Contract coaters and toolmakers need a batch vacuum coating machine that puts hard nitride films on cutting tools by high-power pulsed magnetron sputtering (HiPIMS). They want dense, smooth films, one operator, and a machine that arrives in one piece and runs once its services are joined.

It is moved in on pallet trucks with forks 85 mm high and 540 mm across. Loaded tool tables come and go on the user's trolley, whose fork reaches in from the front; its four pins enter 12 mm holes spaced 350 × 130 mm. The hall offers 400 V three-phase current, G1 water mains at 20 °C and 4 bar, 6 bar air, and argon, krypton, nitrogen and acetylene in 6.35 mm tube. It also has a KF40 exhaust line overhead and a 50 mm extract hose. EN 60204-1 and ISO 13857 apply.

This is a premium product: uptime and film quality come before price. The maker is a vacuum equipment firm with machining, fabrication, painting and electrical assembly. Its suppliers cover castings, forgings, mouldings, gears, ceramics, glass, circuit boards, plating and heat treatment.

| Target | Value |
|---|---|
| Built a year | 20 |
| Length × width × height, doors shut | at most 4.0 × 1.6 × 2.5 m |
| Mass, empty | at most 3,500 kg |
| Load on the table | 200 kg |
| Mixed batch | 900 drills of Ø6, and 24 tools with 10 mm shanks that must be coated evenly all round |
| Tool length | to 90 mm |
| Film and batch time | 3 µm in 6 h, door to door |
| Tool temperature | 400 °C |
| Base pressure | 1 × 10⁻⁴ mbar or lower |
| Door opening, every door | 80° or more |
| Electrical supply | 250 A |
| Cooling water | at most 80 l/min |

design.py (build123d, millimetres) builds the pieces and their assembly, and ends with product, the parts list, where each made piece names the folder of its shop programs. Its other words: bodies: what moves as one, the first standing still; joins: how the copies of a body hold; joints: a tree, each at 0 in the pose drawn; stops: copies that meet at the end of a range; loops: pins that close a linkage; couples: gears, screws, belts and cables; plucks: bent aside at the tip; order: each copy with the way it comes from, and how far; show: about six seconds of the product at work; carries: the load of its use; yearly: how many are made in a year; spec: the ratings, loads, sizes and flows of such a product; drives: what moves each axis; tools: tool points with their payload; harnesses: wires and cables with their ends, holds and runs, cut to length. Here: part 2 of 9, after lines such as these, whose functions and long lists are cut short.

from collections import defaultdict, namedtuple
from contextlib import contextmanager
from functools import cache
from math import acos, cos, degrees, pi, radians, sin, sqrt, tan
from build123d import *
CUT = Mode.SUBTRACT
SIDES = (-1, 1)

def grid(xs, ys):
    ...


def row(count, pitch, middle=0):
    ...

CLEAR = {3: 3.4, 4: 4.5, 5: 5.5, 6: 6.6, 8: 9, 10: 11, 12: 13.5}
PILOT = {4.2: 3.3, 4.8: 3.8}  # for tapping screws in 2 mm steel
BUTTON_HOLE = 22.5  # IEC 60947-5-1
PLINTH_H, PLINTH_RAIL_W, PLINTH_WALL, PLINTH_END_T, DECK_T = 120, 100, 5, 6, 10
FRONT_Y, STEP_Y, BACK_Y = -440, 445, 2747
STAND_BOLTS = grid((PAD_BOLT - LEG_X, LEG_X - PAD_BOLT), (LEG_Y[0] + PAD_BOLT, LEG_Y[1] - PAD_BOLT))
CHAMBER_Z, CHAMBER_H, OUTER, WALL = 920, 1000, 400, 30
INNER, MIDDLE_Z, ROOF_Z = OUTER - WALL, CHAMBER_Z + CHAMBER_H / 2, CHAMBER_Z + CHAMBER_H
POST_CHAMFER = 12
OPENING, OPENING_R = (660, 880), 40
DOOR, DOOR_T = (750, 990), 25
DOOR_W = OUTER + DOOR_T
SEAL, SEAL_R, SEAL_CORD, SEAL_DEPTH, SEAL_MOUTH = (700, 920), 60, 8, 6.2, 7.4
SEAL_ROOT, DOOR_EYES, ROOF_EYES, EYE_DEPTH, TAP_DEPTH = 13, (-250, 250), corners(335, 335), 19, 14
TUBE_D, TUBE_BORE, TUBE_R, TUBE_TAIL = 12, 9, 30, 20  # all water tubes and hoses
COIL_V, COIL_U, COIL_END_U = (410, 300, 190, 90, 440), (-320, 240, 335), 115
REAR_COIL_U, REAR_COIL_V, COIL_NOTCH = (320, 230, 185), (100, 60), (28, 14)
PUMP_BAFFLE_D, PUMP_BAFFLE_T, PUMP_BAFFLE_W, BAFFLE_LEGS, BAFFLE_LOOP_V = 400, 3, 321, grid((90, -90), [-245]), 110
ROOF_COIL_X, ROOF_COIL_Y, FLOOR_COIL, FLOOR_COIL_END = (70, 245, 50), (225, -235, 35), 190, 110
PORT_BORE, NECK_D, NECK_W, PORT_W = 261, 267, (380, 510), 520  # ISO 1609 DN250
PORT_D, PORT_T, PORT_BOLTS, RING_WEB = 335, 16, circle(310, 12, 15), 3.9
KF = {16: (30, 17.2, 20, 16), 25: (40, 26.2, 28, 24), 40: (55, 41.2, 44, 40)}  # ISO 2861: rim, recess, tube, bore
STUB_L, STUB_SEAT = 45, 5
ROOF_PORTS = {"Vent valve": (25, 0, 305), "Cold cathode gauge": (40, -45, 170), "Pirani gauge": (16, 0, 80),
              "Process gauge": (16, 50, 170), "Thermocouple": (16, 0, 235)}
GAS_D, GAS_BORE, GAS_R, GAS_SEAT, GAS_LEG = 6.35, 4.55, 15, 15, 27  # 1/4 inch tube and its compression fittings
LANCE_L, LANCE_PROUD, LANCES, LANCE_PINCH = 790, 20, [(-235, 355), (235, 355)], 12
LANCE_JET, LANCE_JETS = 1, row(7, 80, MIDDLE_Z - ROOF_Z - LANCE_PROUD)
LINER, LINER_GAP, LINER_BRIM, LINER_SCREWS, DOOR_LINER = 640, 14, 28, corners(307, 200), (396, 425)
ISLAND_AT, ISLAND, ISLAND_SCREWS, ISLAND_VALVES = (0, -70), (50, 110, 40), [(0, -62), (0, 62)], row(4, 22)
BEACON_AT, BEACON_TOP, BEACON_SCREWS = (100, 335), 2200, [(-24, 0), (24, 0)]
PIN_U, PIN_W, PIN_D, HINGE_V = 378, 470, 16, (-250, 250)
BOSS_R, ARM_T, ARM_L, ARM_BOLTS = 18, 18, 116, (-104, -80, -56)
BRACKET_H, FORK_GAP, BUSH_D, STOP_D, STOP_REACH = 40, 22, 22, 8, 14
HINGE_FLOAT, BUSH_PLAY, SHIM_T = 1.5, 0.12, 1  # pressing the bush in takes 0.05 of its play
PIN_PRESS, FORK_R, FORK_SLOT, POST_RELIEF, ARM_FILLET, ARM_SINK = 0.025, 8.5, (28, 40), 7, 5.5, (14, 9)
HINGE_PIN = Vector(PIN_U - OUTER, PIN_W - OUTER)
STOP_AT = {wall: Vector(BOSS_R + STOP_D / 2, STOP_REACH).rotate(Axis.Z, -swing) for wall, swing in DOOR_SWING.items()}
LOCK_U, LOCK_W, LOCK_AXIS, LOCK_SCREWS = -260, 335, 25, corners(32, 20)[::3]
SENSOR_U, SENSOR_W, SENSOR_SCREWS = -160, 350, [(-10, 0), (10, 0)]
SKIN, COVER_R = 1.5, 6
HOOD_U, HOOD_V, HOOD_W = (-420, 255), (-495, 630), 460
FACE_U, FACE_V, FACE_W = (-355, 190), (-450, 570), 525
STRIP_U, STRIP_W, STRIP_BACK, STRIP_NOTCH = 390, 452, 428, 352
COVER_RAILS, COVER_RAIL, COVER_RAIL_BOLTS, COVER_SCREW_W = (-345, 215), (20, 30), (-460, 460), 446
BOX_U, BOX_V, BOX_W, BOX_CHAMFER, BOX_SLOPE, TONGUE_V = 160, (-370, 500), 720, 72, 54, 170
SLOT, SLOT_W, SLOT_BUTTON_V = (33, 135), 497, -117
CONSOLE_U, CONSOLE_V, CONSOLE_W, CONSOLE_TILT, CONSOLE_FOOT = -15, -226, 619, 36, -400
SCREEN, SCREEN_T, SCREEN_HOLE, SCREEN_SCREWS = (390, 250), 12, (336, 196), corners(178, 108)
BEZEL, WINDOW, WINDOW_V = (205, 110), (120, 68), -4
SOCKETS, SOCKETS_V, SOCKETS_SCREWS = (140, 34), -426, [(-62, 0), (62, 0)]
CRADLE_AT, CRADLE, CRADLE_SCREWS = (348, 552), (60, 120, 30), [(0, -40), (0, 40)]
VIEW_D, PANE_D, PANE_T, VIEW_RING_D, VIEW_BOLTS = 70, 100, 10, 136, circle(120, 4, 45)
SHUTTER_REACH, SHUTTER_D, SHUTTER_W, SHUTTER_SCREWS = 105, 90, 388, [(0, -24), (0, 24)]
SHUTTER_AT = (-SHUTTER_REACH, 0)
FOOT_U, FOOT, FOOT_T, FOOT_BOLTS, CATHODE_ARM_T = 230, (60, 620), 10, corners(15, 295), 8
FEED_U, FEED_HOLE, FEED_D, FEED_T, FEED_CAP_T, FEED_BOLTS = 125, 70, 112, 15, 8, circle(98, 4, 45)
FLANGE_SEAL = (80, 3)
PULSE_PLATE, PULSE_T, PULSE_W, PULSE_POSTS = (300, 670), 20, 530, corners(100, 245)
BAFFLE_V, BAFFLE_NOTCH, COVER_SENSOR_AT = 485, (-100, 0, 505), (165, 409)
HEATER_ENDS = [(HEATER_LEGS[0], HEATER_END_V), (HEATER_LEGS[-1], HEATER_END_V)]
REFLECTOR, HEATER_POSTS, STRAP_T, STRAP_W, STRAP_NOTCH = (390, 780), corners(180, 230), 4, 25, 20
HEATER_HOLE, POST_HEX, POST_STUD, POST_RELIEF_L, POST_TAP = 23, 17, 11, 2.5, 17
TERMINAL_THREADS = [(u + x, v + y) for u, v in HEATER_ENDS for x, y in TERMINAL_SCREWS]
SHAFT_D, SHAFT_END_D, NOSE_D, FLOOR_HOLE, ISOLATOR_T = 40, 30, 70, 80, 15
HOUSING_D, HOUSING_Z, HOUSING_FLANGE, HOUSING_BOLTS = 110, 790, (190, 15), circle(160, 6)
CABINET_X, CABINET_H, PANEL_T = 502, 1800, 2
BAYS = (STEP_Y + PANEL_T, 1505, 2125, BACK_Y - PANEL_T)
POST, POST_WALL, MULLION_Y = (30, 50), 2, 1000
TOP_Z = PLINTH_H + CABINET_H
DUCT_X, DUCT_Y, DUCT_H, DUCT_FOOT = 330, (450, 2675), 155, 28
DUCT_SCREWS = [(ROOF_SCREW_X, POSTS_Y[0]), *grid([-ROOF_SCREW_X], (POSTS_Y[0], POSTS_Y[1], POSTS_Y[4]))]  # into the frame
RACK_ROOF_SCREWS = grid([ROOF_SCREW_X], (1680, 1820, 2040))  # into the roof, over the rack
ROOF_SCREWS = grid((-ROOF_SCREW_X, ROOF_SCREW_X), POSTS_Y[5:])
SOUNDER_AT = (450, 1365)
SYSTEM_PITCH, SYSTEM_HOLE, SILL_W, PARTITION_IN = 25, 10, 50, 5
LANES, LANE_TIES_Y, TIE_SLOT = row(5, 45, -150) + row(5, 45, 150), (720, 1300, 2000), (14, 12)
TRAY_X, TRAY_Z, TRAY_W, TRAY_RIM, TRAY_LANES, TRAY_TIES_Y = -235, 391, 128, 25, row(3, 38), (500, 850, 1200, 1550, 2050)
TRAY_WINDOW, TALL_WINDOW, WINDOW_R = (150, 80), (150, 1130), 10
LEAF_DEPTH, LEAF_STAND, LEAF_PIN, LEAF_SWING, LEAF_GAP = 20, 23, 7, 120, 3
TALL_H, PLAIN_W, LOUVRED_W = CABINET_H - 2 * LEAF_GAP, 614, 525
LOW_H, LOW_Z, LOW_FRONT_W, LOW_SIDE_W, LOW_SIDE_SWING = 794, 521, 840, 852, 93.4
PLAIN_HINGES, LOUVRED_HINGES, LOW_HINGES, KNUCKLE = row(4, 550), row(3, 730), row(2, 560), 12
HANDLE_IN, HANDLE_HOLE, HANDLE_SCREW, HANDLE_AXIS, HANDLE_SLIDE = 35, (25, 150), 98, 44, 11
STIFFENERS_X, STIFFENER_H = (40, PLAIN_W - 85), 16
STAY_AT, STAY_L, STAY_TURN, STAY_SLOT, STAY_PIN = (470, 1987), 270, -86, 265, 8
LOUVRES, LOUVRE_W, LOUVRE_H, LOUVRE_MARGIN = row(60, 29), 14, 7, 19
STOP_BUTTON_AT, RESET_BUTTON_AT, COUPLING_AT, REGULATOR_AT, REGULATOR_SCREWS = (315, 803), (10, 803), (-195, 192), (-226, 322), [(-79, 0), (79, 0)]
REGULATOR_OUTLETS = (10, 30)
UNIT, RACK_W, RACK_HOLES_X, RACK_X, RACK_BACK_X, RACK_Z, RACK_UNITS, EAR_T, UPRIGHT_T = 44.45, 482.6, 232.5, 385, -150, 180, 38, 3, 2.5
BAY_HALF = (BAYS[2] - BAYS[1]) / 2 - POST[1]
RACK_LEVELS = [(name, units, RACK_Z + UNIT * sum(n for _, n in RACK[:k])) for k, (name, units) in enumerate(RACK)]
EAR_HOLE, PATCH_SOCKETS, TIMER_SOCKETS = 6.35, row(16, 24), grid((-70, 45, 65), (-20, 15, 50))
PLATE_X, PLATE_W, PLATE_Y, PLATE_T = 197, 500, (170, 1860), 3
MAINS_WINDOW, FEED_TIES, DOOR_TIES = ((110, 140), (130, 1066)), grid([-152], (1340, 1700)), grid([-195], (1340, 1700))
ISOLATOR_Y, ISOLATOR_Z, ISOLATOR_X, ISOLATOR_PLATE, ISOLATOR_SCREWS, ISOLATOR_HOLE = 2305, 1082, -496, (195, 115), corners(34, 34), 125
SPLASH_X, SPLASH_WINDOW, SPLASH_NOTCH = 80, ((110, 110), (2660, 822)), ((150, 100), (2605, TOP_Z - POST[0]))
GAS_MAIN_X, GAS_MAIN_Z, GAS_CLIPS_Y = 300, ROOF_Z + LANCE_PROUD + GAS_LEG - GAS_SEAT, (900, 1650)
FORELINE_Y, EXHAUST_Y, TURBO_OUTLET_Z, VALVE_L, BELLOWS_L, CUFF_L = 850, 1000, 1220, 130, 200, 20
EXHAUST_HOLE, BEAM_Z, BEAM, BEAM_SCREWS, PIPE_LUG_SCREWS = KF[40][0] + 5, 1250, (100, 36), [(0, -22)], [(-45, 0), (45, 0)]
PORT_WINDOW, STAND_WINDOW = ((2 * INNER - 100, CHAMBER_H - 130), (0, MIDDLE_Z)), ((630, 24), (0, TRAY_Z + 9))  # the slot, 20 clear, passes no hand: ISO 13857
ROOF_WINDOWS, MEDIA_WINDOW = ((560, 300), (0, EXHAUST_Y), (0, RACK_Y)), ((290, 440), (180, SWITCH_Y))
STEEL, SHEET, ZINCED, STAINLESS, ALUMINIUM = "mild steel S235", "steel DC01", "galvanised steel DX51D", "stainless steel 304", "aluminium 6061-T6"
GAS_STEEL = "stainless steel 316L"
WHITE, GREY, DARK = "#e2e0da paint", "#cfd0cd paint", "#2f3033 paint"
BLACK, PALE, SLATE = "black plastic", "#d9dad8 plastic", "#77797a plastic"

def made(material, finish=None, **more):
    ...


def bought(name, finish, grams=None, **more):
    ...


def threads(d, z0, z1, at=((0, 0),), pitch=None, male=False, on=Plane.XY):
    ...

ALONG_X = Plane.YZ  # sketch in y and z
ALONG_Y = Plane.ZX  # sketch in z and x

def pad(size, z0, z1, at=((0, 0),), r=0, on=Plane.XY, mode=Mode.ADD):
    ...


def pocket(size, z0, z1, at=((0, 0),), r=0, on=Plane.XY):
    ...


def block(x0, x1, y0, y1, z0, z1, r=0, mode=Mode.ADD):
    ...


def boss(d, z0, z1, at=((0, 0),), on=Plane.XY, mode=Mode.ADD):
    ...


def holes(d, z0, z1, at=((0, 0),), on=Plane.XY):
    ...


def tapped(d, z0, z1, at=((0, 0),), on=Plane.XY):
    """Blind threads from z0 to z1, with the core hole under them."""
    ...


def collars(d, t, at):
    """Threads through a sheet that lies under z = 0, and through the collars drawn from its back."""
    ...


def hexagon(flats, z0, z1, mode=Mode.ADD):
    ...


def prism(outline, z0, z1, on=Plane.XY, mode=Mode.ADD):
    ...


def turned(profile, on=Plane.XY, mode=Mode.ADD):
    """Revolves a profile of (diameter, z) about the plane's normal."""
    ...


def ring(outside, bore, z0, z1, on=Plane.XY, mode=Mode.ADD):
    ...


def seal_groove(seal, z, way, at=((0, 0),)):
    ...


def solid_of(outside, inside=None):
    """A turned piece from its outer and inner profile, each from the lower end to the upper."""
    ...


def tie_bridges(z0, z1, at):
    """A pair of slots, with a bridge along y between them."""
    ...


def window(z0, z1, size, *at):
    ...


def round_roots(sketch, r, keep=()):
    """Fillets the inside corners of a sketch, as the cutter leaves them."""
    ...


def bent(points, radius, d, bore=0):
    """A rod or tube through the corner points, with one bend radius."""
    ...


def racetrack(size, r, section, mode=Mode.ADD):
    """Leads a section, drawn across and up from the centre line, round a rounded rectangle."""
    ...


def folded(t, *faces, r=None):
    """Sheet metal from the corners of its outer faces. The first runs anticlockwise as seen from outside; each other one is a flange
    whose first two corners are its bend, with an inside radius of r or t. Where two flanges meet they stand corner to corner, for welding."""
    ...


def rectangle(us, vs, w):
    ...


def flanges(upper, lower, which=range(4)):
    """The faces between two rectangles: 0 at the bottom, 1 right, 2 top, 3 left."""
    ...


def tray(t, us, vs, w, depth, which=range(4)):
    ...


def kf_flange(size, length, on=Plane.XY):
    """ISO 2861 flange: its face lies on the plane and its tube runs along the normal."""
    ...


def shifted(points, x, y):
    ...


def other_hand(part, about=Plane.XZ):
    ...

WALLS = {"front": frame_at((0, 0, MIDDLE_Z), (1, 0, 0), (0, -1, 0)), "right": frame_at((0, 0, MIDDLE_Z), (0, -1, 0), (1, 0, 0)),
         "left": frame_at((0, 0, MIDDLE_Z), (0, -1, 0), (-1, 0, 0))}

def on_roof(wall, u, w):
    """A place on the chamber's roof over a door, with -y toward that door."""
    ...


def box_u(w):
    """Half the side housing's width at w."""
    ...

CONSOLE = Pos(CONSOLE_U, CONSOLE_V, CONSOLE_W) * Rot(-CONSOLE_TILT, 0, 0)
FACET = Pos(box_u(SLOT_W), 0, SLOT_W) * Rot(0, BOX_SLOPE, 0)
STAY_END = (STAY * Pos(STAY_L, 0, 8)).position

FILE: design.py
def edging(size, t=PANEL_T, open_foot=0):
    """A rubber channel on the edge of a window."""
    grown = lambda by: (size[0] + 2 * by, size[1] + 2 * by)
    with BuildPart() as p:
        pad(size, 0, t, r=WINDOW_R)
        for z in (-1.5, t):
            pad(grown(5), z, z + 1.5, r=WINDOW_R + 5)
        pocket(grown(-2), -1.5, t + 1.5, r=WINDOW_R - 2)
        if open_foot:
            pocket(grown(6), -1.5, t + 1.5, [(0, open_foot - size[1])])
    return p.part


def edging_of(metres):
    return bought(f"edge protection channel, {metres} m", "black rubber", round(40 * metres), material="rubber EPDM")


@edging_of(3)
def make_port_edging():
    return edging(PORT_WINDOW[0])


@edging_of(1.3)
def make_stand_edging():
    return edging(STAND_WINDOW[0])


@edging_of(1.7)
def make_roof_edging():
    return edging(ROOF_WINDOWS[0])


@edging_of(1.45)
def make_media_edging():
    return edging(MEDIA_WINDOW[0])


@edging_of(2.3)
def make_partition_edging():
    return edging(TALL_WINDOW, open_foot=TRAY_RIM)


@edging_of(0.5)
def make_plate_edging():
    return edging(MAINS_WINDOW[0], PLATE_T)


@edging_of(0.45)
def make_splash_edging():
    return edging(SPLASH_WINDOW[0])


@made(ZINCED, "zinc steel")
def make_rack_floor():
    with BuildPart() as p:
        pad((2 * (CABINET_X - POST[0]), 2 * BAY_HALF), 0, SKIN, r=5)
    return p.part


@made(SHEET, GREY)
def make_cable_tray():
    with BuildPart() as p:  # drawn upside down
        tray(PANEL_T, row(2, TRAY_W), (BAYS[0] + 15, BAYS[2] + PARTITION_IN + 2), PANEL_T, TRAY_RIM, (1, 3))
        tie_bridges(0, PANEL_T, grid(TRAY_LANES, TRAY_TIES_Y))
    return p.part


@made(SHEET, GREY)
def make_cabinet_roof():
    with BuildPart() as p:
        block(-CABINET_X, CABINET_X, STEP_Y, BACK_Y, 0, PANEL_T)
        holes(CLEAR[5], 0, PANEL_T, DUCT_SCREWS + ROOF_SCREWS)
        holes(PILOT[4.8], 0, PANEL_T, RACK_ROOF_SCREWS)
        window(0, PANEL_T, *ROOF_WINDOWS)
        window(0, PANEL_T, *MEDIA_WINDOW)
        tie_bridges(0, PANEL_T, grid(LANES, LANE_TIES_Y))
        holes(6.5, 0, PANEL_T, grid([GAS_MAIN_X], GAS_CLIPS_Y))
        holes(BUTTON_HOLE, 0, PANEL_T, [SOUNDER_AT])
    return p.part


@made(SHEET, WHITE)
def make_roof_duct():
    top, foot = rectangle((-DUCT_X, DUCT_X), DUCT_Y, DUCT_H), rectangle((-DUCT_X, DUCT_X), DUCT_Y, SKIN)
    brim = rectangle((-DUCT_X - DUCT_FOOT, DUCT_X + DUCT_FOOT), DUCT_Y, SKIN)
    with BuildPart() as p:
        folded(SKIN, top, *flanges(top, foot), *flanges(foot, brim, (1, 3)), r=COVER_R)
        holes(CLEAR[5], 0, SKIN, DUCT_SCREWS + RACK_ROOF_SCREWS)
        holes(EXHAUST_HOLE, DUCT_H - SKIN, DUCT_H, [(0, EXHAUST_Y)])
        pocket((270, 230), DUCT_Y[0], DUCT_Y[0] + SKIN, [(0, -200), (0, 200)], r=15, on=ALONG_Y)  # lines to the doors
    return p.part


@made(ZINCED, "zinc steel")
def make_rack_upright():
    """Angle with tapped collars at the spacing of IEC 60297; its middle is the rack's, so that it serves on both sides."""
    middle = RACK_Z + RACK_UNITS * UNIT / 2
    half = TOP_Z - middle - 3
    levels = {round(s * (y - middle), 3) for _, units, z in RACK_LEVELS for y in (z + EAR_HOLE, z + units * UNIT - EAR_HOLE) for s in SIDES}
    with BuildPart() as p:
        tray(UPRIGHT_T, (RACK_HOLES_X - 8, BAY_HALF), (-half, half), 0, 50, (1,))
        collars(6, UPRIGHT_T, grid([RACK_HOLES_X], sorted(levels)))
        pocket((9.5, 12.5), -UPRIGHT_T, 0, [(RACK_HOLES_X + 12, y) for y in row(67, SYSTEM_PITCH)])
    return p.part


@made(ZINCED, "zinc steel")
def make_slide_rail():
    """A channel: each flange carries one unit of a pair."""
    wide, length, high = 55, row(2, RACK_X - RACK_BACK_X - 16), 3 * UNIT + PANEL_T
    lower, upper, lip = (rectangle((-wide, x), length, z) for x, z in ((0, 0), (0, -high), (-wide, -high)))
    with BuildPart() as p:
        folded(PANEL_T, lower, *flanges(lower, upper, (1,)), *flanges(upper, lip, (1,)))
    return p.part


@made(SHEET, GREY)
def make_punched_sill():
    with BuildPart() as p:
        tray(PANEL_T, (-SILL_W, 0), (2 - BAY_HALF, BAY_HALF - 2), 0, 24, (1, 3))
        pocket((SYSTEM_HOLE, SYSTEM_PITCH / 2), -PANEL_T, 0, grid(row(2, 18, -SILL_W / 2), row(19, SYSTEM_PITCH)))
        holes(PILOT[4.8], -PANEL_T, 0, [(-SILL_W / 2, u) for u, _ in SENSOR_SCREWS])
    return p.part


# ---------------------------------------------------------------- Sheet doors
def door_leaf(width, height, hinges, handle=True):
    tray(PANEL_T, (0, width), (-height / 2, height / 2), 0, LEAF_DEPTH)
    pocket((10, 4 * KNUCKLE + 4), -LEAF_DEPTH, 0, [(0, y) for y in hinges])
    if handle:
        pocket(HANDLE_HOLE, -PANEL_T, 0, [(width - HANDLE_IN, 0)])
        holes(PILOT[4.8], -PANEL_T, 0, [(width - HANDLE_IN, s * HANDLE_SCREW) for s in SIDES])


def louvre(x0, x1, y, z):
    """The room under one louvre, which is pressed inward and open at its lower edge."""
    low, high = y - LOUVRE_W / 2, y + LOUVRE_W / 2
    a, b, c, d = rectangle((x0, x1), (low, high), z)
    e, f = (x0 + LOUVRE_H, low, z - LOUVRE_H), (x1 - LOUVRE_H, low, z - LOUVRE_H)
    return Solid(Shell([Face(Wire.make_polygon(face)) for face in ([a, b, c, d], [a, e, f, b], [d, c, f, e], [a, d, e], [b, f, c])])).fix()


def louvre_ends(handle):
    return [(LOUVRED_W - (2 * HANDLE_IN - 10 if handle and -200 < y < 125 else LOUVRE_MARGIN), y) for y in LOUVRES]


@cache
def louvred_door(handle, pressed=True):
    with BuildPart() as p:
        door_leaf(LOUVRED_W, TALL_H, LOUVRED_HINGES, handle)
        if pressed:
            add([louvre(LOUVRE_MARGIN, x, y, -PANEL_T) for x, y in louvre_ends(handle)])
            add([louvre(LOUVRE_MARGIN, x, y, 0) for x, y in louvre_ends(handle)], mode=CUT)
    return p.part


@made(SHEET, GREY)
def make_right_louvred_leaf():
    return louvred_door(False)


@made(SHEET, GREY)
def make_left_louvred_leaf():
    return other_hand(louvred_door(False))


@made(SHEET, GREY)
def make_right_louvred_door():
    return other_hand(louvred_door(True))


@made(SHEET, GREY)
def make_left_louvred_door():
    return louvred_door(True)


@made(SHEET, GREY)
def make_cabinet_door():
    with BuildPart() as p:
        door_leaf(PLAIN_W, TALL_H, PLAIN_HINGES)
    return p.part


ISOLATOR_ON_DOOR = (BAYS[3] - LEAF_GAP - ISOLATOR_Y, ISOLATOR_Z - PLINTH_H - CABINET_H / 2)


@made(SHEET, GREY)
def make_switchgear_door():
    with BuildPart() as p:
        door_leaf(PLAIN_W, TALL_H, PLAIN_HINGES)
        pocket((ISOLATOR_HOLE, ISOLATOR_HOLE), -PANEL_T, 0, [ISOLATOR_ON_DOOR], r=15)
    return p.part


def on_low_door(x, z):
    return x + LOW_FRONT_W / 2, z - LOW_Z


@made(SHEET, WHITE)
def make_lower_front_door():
    with BuildPart() as p:
        door_leaf(LOW_FRONT_W, LOW_H, LOW_HINGES)
        holes(BUTTON_HOLE, -PANEL_T, 0, [on_low_door(*at) for at in (STOP_BUTTON_AT, RESET_BUTTON_AT, COUPLING_AT)])
        holes(CLEAR[5], -PANEL_T, 0, shifted(REGULATOR_SCREWS, *on_low_door(*REGULATOR_AT)))
    return p.part


@made(SHEET, GREY)
def make_lower_side_door():
    with BuildPart() as p:
        door_leaf(LOW_SIDE_W, LOW_H, LOW_HINGES)
    return p.part


@bought("concealed weld-on lift-off hinge 120 degrees, pin half, right-hand", "zinc steel", 25, material=STEEL)
def make_right_frame_leaf():
    """The pin stands along z, +y is outward; the arm's outer flank is the door's stop."""
    foot = LEAF_PIN - LEAF_STAND
    with BuildPart() as p:
        pad((22, 6), -KNUCKLE, 0, [(-11, -1)], on=Plane.XY.rotated((0, 0, LEAF_SWING)))
        block(7, 27, foot, foot + 4, -KNUCKLE, 0)
        block(0, 27, foot - 10, foot, -KNUCKLE, 0, mode=CUT)
        turned([(0, -KNUCKLE), (9, -KNUCKLE), (9, 0), (4.9, 0), (4.9, KNUCKLE - 1), (3.5, KNUCKLE), (0, KNUCKLE)])
    return p.part


@bought("concealed weld-on lift-off hinge 120 degrees, pin half, left-hand", "zinc steel", 25, material=STEEL)
def make_left_frame_leaf():
    return other_hand(make_right_frame_leaf(), Plane.XY)


@bought("concealed weld-on lift-off hinge 120 degrees, socket half, right-hand", GREY, 30, material=STEEL)
def make_right_door_leaf():
    inside, top = LEAF_PIN - PANEL_T, 2 * KNUCKLE + 1.8
    with BuildPart() as p:
        block(-inside, 10, -4.5, inside, 0, top, r=2.5)
        prism([(-LEAF_PIN, 2), (-4.4, 2), (-2.5, 4.2), (-2.5, LEAF_PIN), (-5, LEAF_PIN), (-LEAF_PIN, 5)], -KNUCKLE, top)
        holes(5, 0, top)
    return p.part


@bought("concealed weld-on lift-off hinge 120 degrees, socket half, left-hand", GREY, 30, material=STEEL)
def make_left_door_leaf():
    return other_hand(make_right_door_leaf(), Plane.XY)


@made(ZINCED, "zinc steel")
def make_door_stiffener():
    with BuildPart() as p:
        tray(PANEL_T, (-14, 14), row(2, TALL_H - 100), STIFFENER_H, STIFFENER_H, (1, 3))
        holes(5, 0, STIFFENER_H, grid([0], row(33, 50)))
    return p.part


HANDLE = "swing handle with cam, for a cut-out of 25 x 150"


@bought(HANDLE, "#d8d4c8 plastic", 220)
def make_handle_dish():
    with BuildPart() as p:
        prism([(-190, 0), (115, 0), (100, 14), (-180, 14)], -17, 17, ALONG_X)
        fillet(p.edges().filter_by(Axis.X).group_by(Axis.Z)[-1], 12)
        pad((HANDLE_HOLE[0] - 0.2, HANDLE_HOLE[1] - 2 * HANDLE_SLIDE - 1), -10, 0)
        holes(12.1, -10, 14, [(0, HANDLE_AXIS)])
        holes(CLEAR[5], 0, 14, [(0, HANDLE_SCREW)])
        holes(10.5, 6, 14, [(0, HANDLE_SCREW)])
        holes(16, 11, 14, [(0, -166)])
    return p.part


@bought(HANDLE, "#d8d4c8 plastic", 180)
def make_handle_lever():
    with BuildPart() as p:
        prism([(46, 14.1), (34, 30), (-80, 34), (-186, 30), (-198, 14.1), (-181, 14.1), (-171, 22), (-30, 22), (-20, 14.1)], -12, 12, ALONG_X)
        fillet(p.edges().filter_by(Axis.X).filter_by_position(Axis.Z, 21, 31), 8)
        boss(12, -14.1, 14.1)
        block(-8, 8, -9, 28, -14.1, -10.1, r=4)
    return p.part


@bought("weld-on cam keeper", "zinc steel", 30, material=STEEL)
def make_keeper():
    with BuildPart() as p:
        block(-8, 8, 21, 44, -LEAF_STAND, -14.4)
        block(-8, 8, 37, 44, -14.4, -PANEL_T)
        block(-8, 8, 21, 37, -10.1, -6)
    return p.part


@bought("weld-on magnetic door catch 60 N", "zinc steel", 60, material=STEEL)
def make_door_catch():
    with BuildPart() as p:
        pad((50, 14), -LEAF_STAND, -PANEL_T, r=3)
    return p.part


@bought("sliding door stay 270, weld-on foot", "zinc steel", 15, material=STEEL, threads=threads(5, 7.2, 0))
def make_stay_foot():
    with BuildPart() as p:
        turned([(5, 0), (24, 0), (24, 4), (STAY_PIN, 4), (STAY_PIN, 7.2), (5, 7.2)])
    return p.part


@bought("sliding door stay 270, arm", "zinc steel", 110, material=STEEL)
def make_stay_arm():
    with BuildPart() as p:
        block(-8, STAY_L + 8, -8, 8, 0, 3, r=7)
        holes(STAY_PIN + 0.1, 0, 3)
        boss(STAY_PIN, 3, 11, [(STAY_L, 0)])
    return p.part


@bought("sliding door stay 270, weld-on rail", "zinc steel", 240, material=STEEL)
def make_stay_rail():
    with BuildPart() as p:
        block(-10, CABINET_X + LEAF_STAND - PANEL_T - STAY_END.X, -20, STAY_SLOT, 0, 3, r=2)
        block(-STAY_PIN / 2 - 0.1, STAY_PIN / 2 + 0.1, -10, STAY_SLOT - 10, 0, 3, r=STAY_PIN / 2, mode=CUT)
    return p.part


@bought("edge trim for 2 mm sheet", "black rubber", 25, material="rubber EPDM")
def make_edge_trim():
    with BuildPart() as p:
        pad((ISOLATOR_HOLE + 12,) * 2, -PANEL_T - 2, 2, r=21)
        pocket((ISOLATOR_HOLE + 14,) * 2, -PANEL_T, 0)
        pad((ISOLATOR_HOLE,) * 2, -PANEL_T, 0, r=15)
        pocket((ISOLATOR_HOLE - 5,) * 2, -PANEL_T - 2, 2, r=12.5)
    return p.part


# ---------------------------------------------------------------- Controls and signals
BUTTON_THREAD = threads(22, 0, -14, pitch=1.5, male=True)
STOP_BUTTON = "emergency stop button 22 mm, 2 NC, 24 V, turn to release"


def button_stem():
    boss(22, -14, 0)
    pad((14, 14), -38, -14)


@bought("ring nut M22x1.5", BLACK, 4, threads=threads(22, 0, -6, pitch=1.5))
def make_ring_nut():
    with BuildPart() as p:
        hexagon(27, -6, 0)
        holes(22, -6, 0)
    return p.part


@bought(STOP_BUTTON, "#b8902a plastic", 50, threads=BUTTON_THREAD)
def make_stop_collar():
    with BuildPart() as p:
        turned([(0, 0), (72, 0), (72, 2), (34, 4), (30, 16), (0, 16)])
        button_stem()
        holes(14.1, -4, 16)
    return p.part


@bought(STOP_BUTTON, "#b3202a plastic", 15)
def make_stop_mushroom():
    with BuildPart() as p:
        turned([(0, 1), (14, 1), (14, 21), (40, 21), (40, 29), (30, 34), (0, 35)])
    return p.part


@bought("illuminated push button 22 mm, 24 V", BLACK, 35, threads=BUTTON_THREAD)
def make_push_button():
    with BuildPart() as p:
        turned([(0, 0), (30, 0), (28, 9), (20, 9), (20, 7), (0, 7)])
        button_stem()
    return p.part


@bought("shrouded push button 22 mm, 24 V, 2 NO, hold-to-run table jog", BLACK, 50, threads=BUTTON_THREAD)
def make_jog_button():
    with BuildPart() as p:
        turned([(0, 0), (46, 0), (42, 14), (34, 14), (32, 8), (0, 9)])
        button_stem()
    return p.part


@bought("bulkhead air coupling DN7.2, M22x1.5", "chrome", 70, threads=BUTTON_THREAD)
def make_air_coupling():
    with BuildPart() as p:
        hexagon(27, 0, 7)
        turned([(0, -30), (12, -30), (12, -14), (22, -14), (22, 10), (25, 10), (25, 26), (0, 26)])
        holes(7.2, -30, 26)
    return p.part


@bought("air filter regulator 6 bar with pressure switch and two outlets", SLATE, 700, threads=threads(5, 0, -10, REGULATOR_SCREWS))
def make_air_regulator():
    with BuildPart() as p:
        pad((176, 50), -50, 0, r=4)
        boss(38, -90, 70, [(-27, -45)], ALONG_Y)
        boss(14, 25, 35, grid([-27], REGULATOR_OUTLETS), ALONG_Y)
        boss(14, -60, -50, [(REGULATOR_OUTLETS[1], 0)])
        holes(5, -10, 0, REGULATOR_SCREWS)
    return p.part


@bought("panel sounder with amber lamp, 24 V 2 W", "#c9c23a plastic", 110, threads=BUTTON_THREAD)
def make_sounder():
    with BuildPart() as p:
        turned([(0, 0), (56, 0), (56, 30), (52, 32), (50, 62), (42, 67), (0, 67)])
        button_stem()
    return p.part


BEACON = "red LED beacon 70 mm on a pole with foot, 24 V 3 W"


@bought(BEACON, BLACK, 220)
def make_beacon_pole():
    top = BEACON_TOP - ROOF_Z - 75
    with BuildPart() as p:
        turned([(0, 0), (66, 0), (66, 6), (25, 6), (25, top - 45), (70, top - 35), (70, top), (0, top)])
        holes(CLEAR[5], 0, 6, BEACON_SCREWS)
    return p.part


@bought(BEACON, "#b01830 plastic", 90)
def make_beacon_lamp():
    with BuildPart() as p:
        boss(70, -75, 0)
        fillet(p.edges().sort_by(Axis.Z)[-1], 6)
    return p.part


# ---------------------------------------------------------------- Door covers
def coil_notches(u, levels, w, r=0):
    """Where the door's coil passes under a rail or a flange."""
    pocket((COIL_NOTCH[0], 2 * COIL_NOTCH[1]), *row(2, COVER_RAIL[0], u), [(s * v, w) for s in SIDES for v in levels], r, ALONG_X)


RAIL_NOTCHES, FLANGE_NOTCHES = COIL_V[1:4], [COIL_V[n] - 3 for n in (1, 3, 4)]


def hood():
    face, base = rectangle(FACE_U, FACE_V, FACE_W), rectangle(HOOD_U, HOOD_V, HOOD_W)
    folded(SKIN, face, *flanges(face, base), *flanges(base, rectangle(HOOD_U, HOOD_V, DOOR_W + 1)), r=COVER_R)
    holes(CLEAR[5], *HOOD_V, [(COVER_SCREW_W, u) for u in COVER_RAILS], ALONG_Y)
    coil_notches(HOOD_U[1], FLANGE_NOTCHES, DOOR_W + 1, 3)


@made(SHEET, WHITE)
def make_front_hood():
    through = (FACE_W - SKIN, FACE_W)
    with BuildPart() as p:
        hood()
        pocket(WINDOW, *through, [(CONSOLE_U, WINDOW_V)], r=2)
        pocket((200, 120), *through, [(CONSOLE_U, CONSOLE_V - 30)], r=15)  # the screen's cables
        pocket((104, 24), *through, [(CONSOLE_U, SOCKETS_V)])
        holes(CLEAR[4], *through, shifted(SOCKETS_SCREWS, CONSOLE_U, SOCKETS_V))
    return p.part


@made(SHEET, WHITE)
def make_left_hood():
    with BuildPart() as p:
        hood()
        block(-240, 175, -350, 350, FACE_W - SKIN, FACE_W, r=15, mode=CUT)  # opens into the side housing
    return p.part


@made(SHEET, WHITE)
def make_right_hood():
    return other_hand(make_left_hood())


@made(SHEET, WHITE)
def make_hinge_strip():
    us = (HOOD_U[1], STRIP_U)
    with BuildPart() as p:
        tray(SKIN, us, HOOD_V, STRIP_W, STRIP_W - STRIP_BACK)
        coil_notches(HOOD_U[1], FLANGE_NOTCHES, DOOR_W + 1, 3)
        for v in HINGE_V:
            block(*us, v - ARM_T / 2 - 1, v + ARM_T / 2 + 1, STRIP_W - 3 * SKIN, STRIP_W, mode=CUT)
            block(STRIP_NOTCH, STRIP_U, v - BRACKET_H / 2 - 2, v + BRACKET_H / 2 + 2, STRIP_BACK, STRIP_W, mode=CUT)
    return p.part


@made(SHEET, WHITE)
def make_right_hinge_strip():
    return other_hand(make_hinge_strip())


@made(SHEET, WHITE)
def make_front_hinge_strip():
    with BuildPart() as p:
        add(make_hinge_strip())
        holes(CLEAR[4], STRIP_W - SKIN, STRIP_W, shifted(CRADLE_SCREWS, *CRADLE_AT))
        holes(22, STRIP_W - SKIN, STRIP_W, [CRADLE_AT])  # the cradle's lead
    return p.part


NOTCH_U, TONGUE_W = HOOD_U[1] + 2, STRIP_W + 2
NOTCH_W = BOX_W - (NOTCH_U - BOX_U) * tan(radians(BOX_SLOPE))


@made(SHEET, WHITE)
def make_left_housing():
    """Faceted guard over the pulse modules, cut back above and below its tongue to clear the hinges."""
    (low, high), ridge = BOX_V, BOX_W - BOX_CHAMFER
    at = lambda side, v, w: (side * box_u(w), v, w)
    face = rectangle((-BOX_U, BOX_U), (low + BOX_CHAMFER, high - BOX_CHAMFER), BOX_W)
    shoulder = rectangle((-box_u(ridge), box_u(ridge)), BOX_V, ridge)
    relief = TONGUE_V + 2
    hinge_side = [face[1], face[2], shoulder[2], at(1, high, NOTCH_W), at(1, relief, NOTCH_W), at(1, TONGUE_V, NOTCH_W), at(1, TONGUE_V, TONGUE_W),
                  at(1, -TONGUE_V, TONGUE_W), at(1, -TONGUE_V, NOTCH_W), at(1, -relief, NOTCH_W), at(1, low, NOTCH_W), shoulder[1]]
    free_side = [face[0], face[3], shoulder[3], at(-1, high, FACE_W + 1), at(-1, low, FACE_W + 1), shoulder[0]]
    lids = [[at(-1, v, ridge), at(1, v, ridge), at(1, v, NOTCH_W), (NOTCH_U, v, HOOD_W + 5), (HOOD_U[1] - 5, v, HOOD_W + 5), (FACE_U[1], v, FACE_W), at(-1, v, FACE_W)] for v in BOX_V]
    notches = [[at(1, a, NOTCH_W), at(1, b, NOTCH_W), (NOTCH_U, b, TONGUE_W), (NOTCH_U, a, TONGUE_W)] for a, b in ((high, relief), (low, -relief))]
    with BuildPart() as p:
        folded(SKIN, face, *flanges(face, shoulder, (0, 2)), hinge_side, free_side, *lids, *notches, r=COVER_R)
        pocket(SLOT, -SKIN - 1, 1, r=2, on=Plane(FACET))
        holes(BUTTON_HOLE, -SKIN - 1, 1, [(0, SLOT_BUTTON_V)], Plane(FACET))
    return p.part


@made(SHEET, WHITE)
def make_right_housing():
    return other_hand(make_left_housing())


@made(SHEET, WHITE)
def make_housing_ledge():
    reach = box_u(TONGUE_W) - SKIN / sin(radians(BOX_SLOPE)) - NOTCH_U
    with BuildPart() as p:
        prism([(0, 0), (reach, 0), (0, reach * tan(radians(BOX_SLOPE)))], -SKIN / 2, SKIN / 2)
    return p.part


@made(SHEET, WHITE)
def make_hood_baffle():
    """Closes a side hood over the pulse modules, and is what the cover's sensor sees. Drawn in u and w."""
    (free, hinge), back, face = HOOD_U, DOOR_W + 1, FACE_W - SKIN
    with BuildPart() as p:
        prism([(free + 2, back), (hinge - 2, back), (hinge - 2, HOOD_W - 4), (FACE_U[1] - 4, face), (FACE_U[0] + 4, face), (free + 2, HOOD_W - 4)], -SKIN / 2, SKIN / 2)
        pocket((COVER_RAIL[0] + 4, 2 * COVER_RAIL[1] + 4), -SKIN, SKIN, grid(COVER_RAILS, [DOOR_W]), r=2)
        block(COVER_RAILS[0], BAFFLE_NOTCH[1], OUTER, DOOR_W + 16, -SKIN, SKIN, mode=CUT)  # lock arm and sensor flag
        block(*BAFFLE_NOTCH[:2], OUTER, BAFFLE_NOTCH[2], -SKIN, SKIN, r=20, mode=CUT)  # hoses and cables
    return p.part


def pane(size):
    with BuildPart() as p:
        pad((size[0] + 20, size[1] + 20), -3, 0, r=4)
    return p.part


@made("acrylic", "#17151c plastic")
def make_slot_pane():
    return pane(SLOT)


@made("acrylic", "#17151c plastic")
def make_window_pane():
    return pane(WINDOW)


@made(STAINLESS)
def make_window_bezel():
    with BuildPart() as p:
        pad(BEZEL, 0, 3, r=2)
        pocket(WINDOW, 0, 3, r=2)
    return p.part


@made(SHEET, WHITE)
def make_console():
    slope = [tuple((CONSOLE * Pos(*at)).position) for at in rectangle(row(2, SCREEN[0]), row(2, SCREEN[1]), 0)]
    back = rectangle(row(2, SCREEN[0], CONSOLE_U), (CONSOLE_FOOT, slope[2][1]), FACE_W)
    short = [tuple(Vector(b) + (Vector(a) - Vector(b)).normalized() * 1.5) for a, b in zip(slope, back)]
    with BuildPart() as p:
        folded(PANEL_T, slope, *flanges(slope, short, (0,)), *flanges(slope, back, (1, 2, 3)))
        pocket(SCREEN_HOLE, -PANEL_T - 1, 1, r=3, on=Plane(CONSOLE))
        holes(PILOT[4.2], -PANEL_T - 1, 1, SCREEN_SCREWS, Plane(CONSOLE))
    return p.part


PANEL_PC = "panel PC with 12 inch touch screen, 24 V 40 W"
DISPLAY, DISPLAY_AT = (272, 200), [(36, 0)]


@bought(PANEL_PC, "#4b5060 plastic", 3200)
def make_screen_case():
    with BuildPart() as p:
        pad(SCREEN, 0, SCREEN_T, r=5)
        chamfer(p.edges().group_by(Axis.Z)[-1], 2)
        pad((SCREEN_HOLE[0] - 2, SCREEN_HOLE[1] - 2), -38, 0, r=4)
        pocket(DISPLAY, SCREEN_T - 3, SCREEN_T, DISPLAY_AT)
        holes(CLEAR[4], 0, SCREEN_T, SCREEN_SCREWS)
        holes(9, 6, SCREEN_T, SCREEN_SCREWS)
    return p.part


@bought(PANEL_PC, "#d9dcc0 plastic", 300)
def make_screen_glass():
    with BuildPart() as p:
        pad(DISPLAY, SCREEN_T - 3, SCREEN_T - 1, DISPLAY_AT)
    return p.part


@bought("front panel with four USB sockets", BLACK, 90, threads=threads(4, 0, 5.5, SOCKETS_SCREWS))
def make_socket_panel():
    with BuildPart() as p:
        pad(SOCKETS, 0, 7, r=2)
        pad((103, 23), -20, 0)
        pocket((13, 6), -2, 7, grid(row(4, 24), [0]))
        holes(4, 0, 5.5, SOCKETS_SCREWS)
    return p.part


@bought("charging cradle for the hand terminal, 5 V", "#1f45a8 plastic", 140, threads=threads(4, 0, 8, CRADLE_SCREWS))
def make_cradle():
    with BuildPart() as p:
        pad(CRADLE, 0, CRADLE[2], r=4)
        block(-12.2, 12.2, 24, CRADLE[1] / 2, 15.8, 20, mode=CUT)
        holes(4, 0, 8, CRADLE_SCREWS)
    return p.part

@bought("cordless hand terminal", "#2b2c30 plastic", 260)
def make_hand_terminal():
    with BuildPart() as p:
        prism([(-31, 66), (-31, -55), (-22, -75), (-22, -180), (22, -180), (22, -75), (31, -55), (31, 66)], 0, 30)
        fillet(p.edges().filter_by(Axis.Z), 12)
        fillet(p.edges().group_by(Axis.Z)[-1], 5)
        prism([(64, 0), (64, -14), (26, -14), (26, -10), (CRADLE[1] / 2, -10), (CRADLE[1] / 2, 0)], -12, 12, ALONG_X)  # belt clip
        pocket((42, 85), 29, 30, [(0, 5)], r=3)
        pad((8, 6), 30, 31, grid(row(3, 11), row(5, 13, -120)))
    return p.part


@made(ALUMINIUM)
def make_cover_rail():
    (wide, high), (low, top) = COVER_RAIL, (HOOD_V[0] + SKIN, HOOD_V[1] - SKIN)
    with BuildPart() as p:
        block(-wide / 2, wide / 2, low, top, 0, high)
        coil_notches(0, RAIL_NOTCHES, 0)
        holes(CLEAR[6], 0, high, grid([0], COVER_RAIL_BOLTS))
        tapped(5, low, low + TAP_DEPTH, [(COVER_SCREW_W - DOOR_W, 0)], ALONG_Y)
        tapped(5, top, top - TAP_DEPTH, [(COVER_SCREW_W - DOOR_W, 0)], ALONG_Y)
    return p.part


# ---------------------------------------------------------------- Chamber
@made(STAINLESS)
def make_chamber_floor():
    with BuildPart() as p:
        pad((2 * INNER, 2 * INNER), 0, WALL)
        holes(FLOOR_HOLE, 0, WALL)
        tapped(12, 0, EYE_DEPTH, STAND_BOLTS)
        tapped(8, 0, EYE_DEPTH, HOUSING_BOLTS)
    return p.part


def over_doors(u, w, points):
    return [tuple((on_roof(wall, u, w) * Pos(*at)).position)[:2] for wall in WALLS for at in points]


ROOF_THREADS = {6: over_doors(LOCK_U, LOCK_W, LOCK_SCREWS),
                5: over_doors(SENSOR_U, SENSOR_W, SENSOR_SCREWS) + shifted(BEACON_SCREWS, *BEACON_AT) + shifted(ISLAND_SCREWS, *ISLAND_AT)}


@made(STAINLESS)
def make_chamber_roof():
    with BuildPart() as p:
        pad((2 * INNER, 2 * INNER), -WALL, 0)
        for size, x, y in ROOF_PORTS.values():
            holes(KF[size][3], -WALL, 0, [(x, y)])
            holes(KF[size][2], -STUB_SEAT, 0, [(x, y)])
        holes(GAS_D, -WALL, 0, LANCES)
        for d, places in ROOF_THREADS.items():
            tapped(d, 0, -TAP_DEPTH, places)
        tapped(12, 0, -EYE_DEPTH, ROOF_EYES)  # for eye bolts
        tapped(6, -WALL, TAP_DEPTH - WALL, LINER_SCREWS)
    return p.part


@made(STAINLESS)
def make_door_frame():
    with BuildPart() as p:
        pad((2 * INNER, CHAMBER_H), 0, WALL)
        pocket(OPENING, 0, WALL, r=OPENING_R)
    return p.part


def heater_holes(t):
    holes(HEATER_HOLE, 0, t, HEATER_ENDS)
    tapped(8, 0, TAP_DEPTH, HEATER_POSTS)
    tapped(5, t, t - TAP_DEPTH, TERMINAL_THREADS)


@made(STAINLESS)
def make_chamber_rear_wall():
    with BuildPart() as p:
        pad((2 * INNER, CHAMBER_H), 0, WALL)
        holes(PORT_BORE, 0, WALL)
        holes(NECK_D, NECK_W[0] - INNER, WALL)
        holes(TUBE_D, 0, WALL, BAFFLE_LEGS)
        heater_holes(WALL)
    return p.part


@made(STAINLESS)
def make_corner_post():
    with BuildPart() as p:
        prism([(0, 0), (WALL, 0), (WALL, WALL - POST_CHAMFER), (WALL - POST_CHAMFER, WALL), (0, WALL)], 0, CHAMBER_H)
    return p.part


def round_tube(d, bore, length):
    with BuildPart() as p:
        ring(d, bore, 0, length)
    return p.part


@made(STAINLESS)
def make_pump_neck():
    return round_tube(NECK_D, PORT_BORE, NECK_W[1] - NECK_W[0])


@made(STAINLESS)
def make_pump_flange():
    with BuildPart() as p:  # ISO-F 250
        ring(PORT_D, PORT_BORE, -PORT_T, 0)
        holes(NECK_D, -PORT_T, NECK_W[1] - PORT_W)
        holes(CLEAR[10], -PORT_T, 0, PORT_BOLTS)
    return p.part


def kf_stub(size):
    with BuildPart() as p:
        kf_flange(size, STUB_L)
    return p.part


@made(STAINLESS)
def make_kf16_stub():
    return kf_stub(16)


@made(STAINLESS)
def make_kf25_stub():
    return kf_stub(25)


@made(STAINLESS)
def make_kf40_stub():
    return kf_stub(40)


@made(GAS_STEEL)
def make_gas_lance():
    """Its lower end is pinched shut and welded; a row of jets spreads the gas over the targets' height."""
    wall, pinched = (GAS_D - GAS_BORE) / 2, LANCE_PINCH - LANCE_L
    flat, round_again = (pi * (GAS_D - wall) / 2 + wall, 2 * wall), pinched + 1.2 * GAS_D
    with BuildPart() as p:
        with BuildSketch(Plane.XY.offset(pinched)) as pinch:
            SlotOverall(*flat)
        with BuildSketch(Plane.XY.offset(round_again)):
            SlotOverall(GAS_D - 0.1, GAS_D - 0.2)
        loft()
        extrude(Plane.XY.offset(pinched) * pinch.sketch_local, -LANCE_PINCH)
        ring(GAS_D, GAS_BORE, round_again, 0)
        holes(LANCE_JET, -GAS_D, 0, grid(LANCE_JETS, [0]), ALONG_Y)
    return p.part


def hinge_bracket(back, forks, stop_at):
    """In u and w from the chamber's corner. Each fork is given by the plane that it is drawn on."""
    pin, top, seats = HINGE_PIN, BRACKET_H / 2, [fork.from_local_coords((-POST_CHAMFER, 0)) for fork in forks]
    nose = [(pin.X, pin.Y + BOSS_R), (pin.X - 15, pin.Y - 9), (pin.X + 1, pin.Y - 32), (pin.X + 1, 0), (-POST_CHAMFER, 0)]
    with BuildPart() as p:
        with BuildSketch() as outline:
            Polygon(*nose, *[(y, x) for x, y in nose[::-1] if forks[1:]], *back, align=None)
            with Locations(*[fork.from_local_coords(pin) for fork in forks]):
                Circle(BOSS_R)
            round_roots(outline, FORK_R, seats)
        extrude(amount=top, both=True)
        holes(POST_RELIEF, -top, top, seats)  # clears the post's edge
        for fork in forks:
            holes(PIN_D - PIN_PRESS, -top, top, [pin], fork)
            holes(STOP_D - PIN_PRESS, -top, top, [pin + stop_at], fork)
            pocket((2 * FORK_SLOT[1], FORK_GAP), pin.X - BOSS_R, pin.X + FORK_SLOT[0], [(pin.Y, 0)], FORK_R, Plane((0, 0, 0), fork.y_dir, fork.x_dir))
    return p.part


@made(STAINLESS)
def make_double_hinge_bracket():
    reach = HINGE_PIN.Y + BOSS_R
    return hinge_bracket([(reach, 20), (20, reach)], [Plane.XY, Plane.YX], STOP_AT["front"])


@made(STAINLESS)
def make_single_hinge_bracket():
    return hinge_bracket([(0, -POST_CHAMFER), (20, 20 - POST_CHAMFER), (20, HINGE_PIN.Y + BOSS_R)], [Plane.XY], STOP_AT["left"])


@made(STAINLESS)
def make_hinge_arm():
    seat = DOOR_W + SHIM_T - PIN_W
    with BuildPart() as p:
        with BuildSketch() as outline:
            Polygon((-ARM_L, seat), (-8, seat), (-8, 0), (-12, 12), (-40, -BOSS_R), (-ARM_L, -BOSS_R), align=None)
            Circle(BOSS_R)
            Rectangle(BOSS_R, BOSS_R, align=Align.MIN)  # the heel that meets the stop pin
            round_roots(outline, ARM_FILLET)
        extrude(amount=ARM_T / 2, both=True)
        holes(BUSH_D, -ARM_T / 2, ARM_T / 2, [(0, -HINGE_FLOAT / 2)])
        holes(CLEAR[8], seat, -BOSS_R, grid([0], ARM_BOLTS), ALONG_Y)
        holes(ARM_SINK[0], -BOSS_R - ARM_SINK[1], -BOSS_R, grid([0], ARM_BOLTS), ALONG_Y)
    return p.part


BUSH_END = FORK_GAP / 2 - 0.04
HINGE_BUSH = [(BUSH_D - 0.6, -BUSH_END), (BUSH_D + 0.05, -ARM_T / 2), (BUSH_D + 0.05, ARM_T / 2), (30, ARM_T / 2), (30, BUSH_END)]
HINGE_SLOT = (PIN_D + BUSH_PLAY, PIN_D + BUSH_PLAY + HINGE_FLOAT)


@made("bronze CuAl10", "bronze")
def make_hinge_bush():
    """Its slot lets the door stand 1.5 off the frame and lie flat on the cord, squeezing it 0.3; the vacuum then draws the door onto the metal."""
    with BuildPart() as p:
        solid_of(HINGE_BUSH)
        pocket(HINGE_SLOT, HINGE_BUSH[0][1], HINGE_BUSH[-1][1], r=PIN_D / 2)
    return p.part


@made(STAINLESS)
def make_hinge_shim():
    with BuildPart() as p:  # chosen when the door is hung, to make up for the welding
        pad((ARM_BOLTS[-1] - ARM_BOLTS[0] + 24, ARM_T), 0, SHIM_T, [(ARM_BOLTS[1], 0)], r=1)
        holes(CLEAR[8], 0, SHIM_T, grid(ARM_BOLTS, [0]))
    return p.part


DOOR_THREADS = {8: grid([PIN_U + x for x in ARM_BOLTS], HINGE_V), 6: grid(COVER_RAILS, COVER_RAIL_BOLTS)}
SEAL_STRAIGHTS = [size / 2 - SEAL_R for size in SEAL]
DOVETAIL = [(-SEAL_MOUTH / 2, 0), (SEAL_MOUTH / 2, 0), (SEAL_ROOT / 2 - 0.1, SEAL_DEPTH), (0.1 - SEAL_ROOT / 2, SEAL_DEPTH)]
FEEDS, SHUTTER_HOLE = grid(row(3, FEED_U), [0]), 10
FEED_THREADS = [at for feed in FEEDS for at in shifted(FEED_BOLTS, *feed)]
FOOT_THREADS = [at for s in SIDES for at in shifted(FOOT_BOLTS, s * FOOT_U, 0)]
VIEW_THREADS = VIEW_BOLTS + shifted([at[::-1] for at in SHUTTER_SCREWS], *SHUTTER_AT)
COVER_SENSOR_THREADS = [at for s in SIDES for at in shifted(SENSOR_SCREWS, COVER_SENSOR_AT[0], s * COVER_SENSOR_AT[1])]


def door_plate():
    """Dovetails keep the cord along the four straights; the cutter enters in the plain corners."""
    u, v = SEAL_STRAIGHTS
    pad(DOOR, 0, DOOR_T, r=10)
    with BuildSketch() as bends:
        for k, centre in enumerate([(u, v), (-u, v), (-u, -v), (u, -v)]):
            SlotArc(Edge.make_circle(SEAL_R, Plane(centre, (1, 0, 0)), 90 * k, 90 * k + 90), SEAL_ROOT)
    extrude(bends.sketch, SEAL_DEPTH, dir=(0, 0, 1), mode=CUT)
    for s in SIDES:
        prism([(s * SEAL[1] / 2 + across, z) for across, z in DOVETAIL], -u, u, ALONG_X, CUT)
        prism([(z, s * SEAL[0] / 2 + across) for across, z in DOVETAIL], -v, v, ALONG_Y, CUT)
        tapped(12, s * DOOR[1] / 2, s * (DOOR[1] / 2 - EYE_DEPTH), grid([DOOR_T / 2], DOOR_EYES), ALONG_Y)  # for eye bolts
    for d, places in DOOR_THREADS.items():
        tapped(d, DOOR_T, DOOR_T - TAP_DEPTH, places)


@made(STAINLESS)
def make_front_door_plate():
    with BuildPart() as p:
        door_plate()
        heater_holes(DOOR_T)
        holes(VIEW_D, 0, DOOR_T)
        seal_groove(FLANGE_SEAL, DOOR_T, -1)
        holes(SHUTTER_HOLE, 0, DOOR_T, [SHUTTER_AT])
        tapped(6, DOOR_T, DOOR_T - TAP_DEPTH, VIEW_THREADS)
    return p.part


@made(STAINLESS)
def make_side_door_plate():
    with BuildPart() as p:
        door_plate()
        holes(FEED_HOLE, 0, DOOR_T, FEEDS)
        seal_groove(FLANGE_SEAL, DOOR_T, -1, FEEDS)
        tapped(6, DOOR_T, DOOR_T - TAP_DEPTH, FEED_THREADS)
        tapped(8, DOOR_T, DOOR_T - TAP_DEPTH, PULSE_POSTS)
        tapped(8, 0, TAP_DEPTH, FOOT_THREADS)
        tapped(5, DOOR_T, DOOR_T - TAP_DEPTH, COVER_SENSOR_THREADS)
    return p.part


@bought("endless O-ring cord 8 mm, FKM, 3137 long", "black rubber", 290, material="rubber FKM")
def make_door_seal():
    with BuildPart() as p:
        racetrack(SEAL, SEAL_R, Face(Wire.make_circle(SEAL_CORD / 2)))
    return p.part


COIL_RISE = TUBE_R + TUBE_TAIL
COIL_HALF = [(COIL_END_U, COIL_V[0], COIL_RISE), (COIL_END_U, COIL_V[0], 0),
             *[(COIL_U[k], COIL_V[n], 0) for k, n in ((0, 0), (0, 1), (1, 1), (1, 4), (2, 4), (2, 1), (1, 1), (1, 2), (0, 2), (0, 3), (2, 3))]]
COIL_WAY = COIL_HALF + [(u, -v, w) for u, v, w in COIL_HALF[::-1]]


def water_tube(way):
    with BuildPart() as p:
        bent(way, TUBE_R, TUBE_D, TUBE_BORE)
    return p.part


@made(STAINLESS)
def make_cooling_coil():
    """Passes over and under the ports in the door's middle, and reaches the seal on the hinge side above, between and below the hinge arms."""
    return water_tube(COIL_WAY)


def rear_coil_corners():
    """Runs across the wall, and a loop toward the pump's neck from either side."""
    (far, side, close), (deep, short), (high, middle, low, _, top) = REAR_COIL_U, REAR_COIL_V, COIL_V
    end = [(-far, high), (-far, middle), (side, middle), (side, top), (far, top)]
    return [*end, (far, -deep), (close, -deep), (close, low), (-far, low), (-far, short), (-close, short),
            (-close, -short), (-far, -short), (-far, -low), (far, -low), *[(u, -v) for u, v in end[::-1]]]


REAR_COIL_WAY = [*COIL_WAY[:2], *[(*at, 0) for at in rear_coil_corners()], *COIL_WAY[-2:]]
BAFFLE_WAY = [(u, *at) for s, (u, v) in zip(SIDES, BAFFLE_LEGS) for at in [(v, OUTER + COIL_RISE - PUMP_BAFFLE_W), (v, 0), (BAFFLE_LOOP_V, 0)][::-s]]


@made(STAINLESS)
def make_rear_coil():
    return water_tube(REAR_COIL_WAY)


@made(STAINLESS)
def make_baffle_coil():
    """One length of tube, so that no water joint lies in the vacuum; its legs carry the baffle."""
    return water_tube(BAFFLE_WAY)


@made("copper OFHC", "copper")
def make_pump_baffle():
    """Water cooled. It hides heater, reflector and targets from the turbopump; the gas passes round its rim."""
    with BuildPart() as p:
        boss(PUMP_BAFFLE_D, -PUMP_BAFFLE_T, 0)
    return p.part


def symmetric_coil(half):
    """From one raised end along the corners of one half, and back along their mirror image."""
    way = [(*half[0], COIL_RISE), *[(*at, 0) for at in half]]
    return way + [(-x, y, z) for x, y, z in way[::-1]]


ROOF_COIL_WAY = symmetric_coil([(ROOF_COIL_X[k], ROOF_COIL_Y[n]) for k, n in ((0, 0), (1, 0), (1, 1), (2, 1), (2, 2))])
FLOOR_COIL_WAY = symmetric_coil([(FLOOR_COIL_END, FLOOR_COIL), (FLOOR_COIL, FLOOR_COIL), (FLOOR_COIL, -FLOOR_COIL)])


@made(STAINLESS)
def make_roof_coil():
    """Passes on both sides of the valve island, and beside the locks and sensors."""
    return water_tube(ROOF_COIL_WAY)


@made(STAINLESS)
def make_floor_coil():
    return water_tube(FLOOR_COIL_WAY)
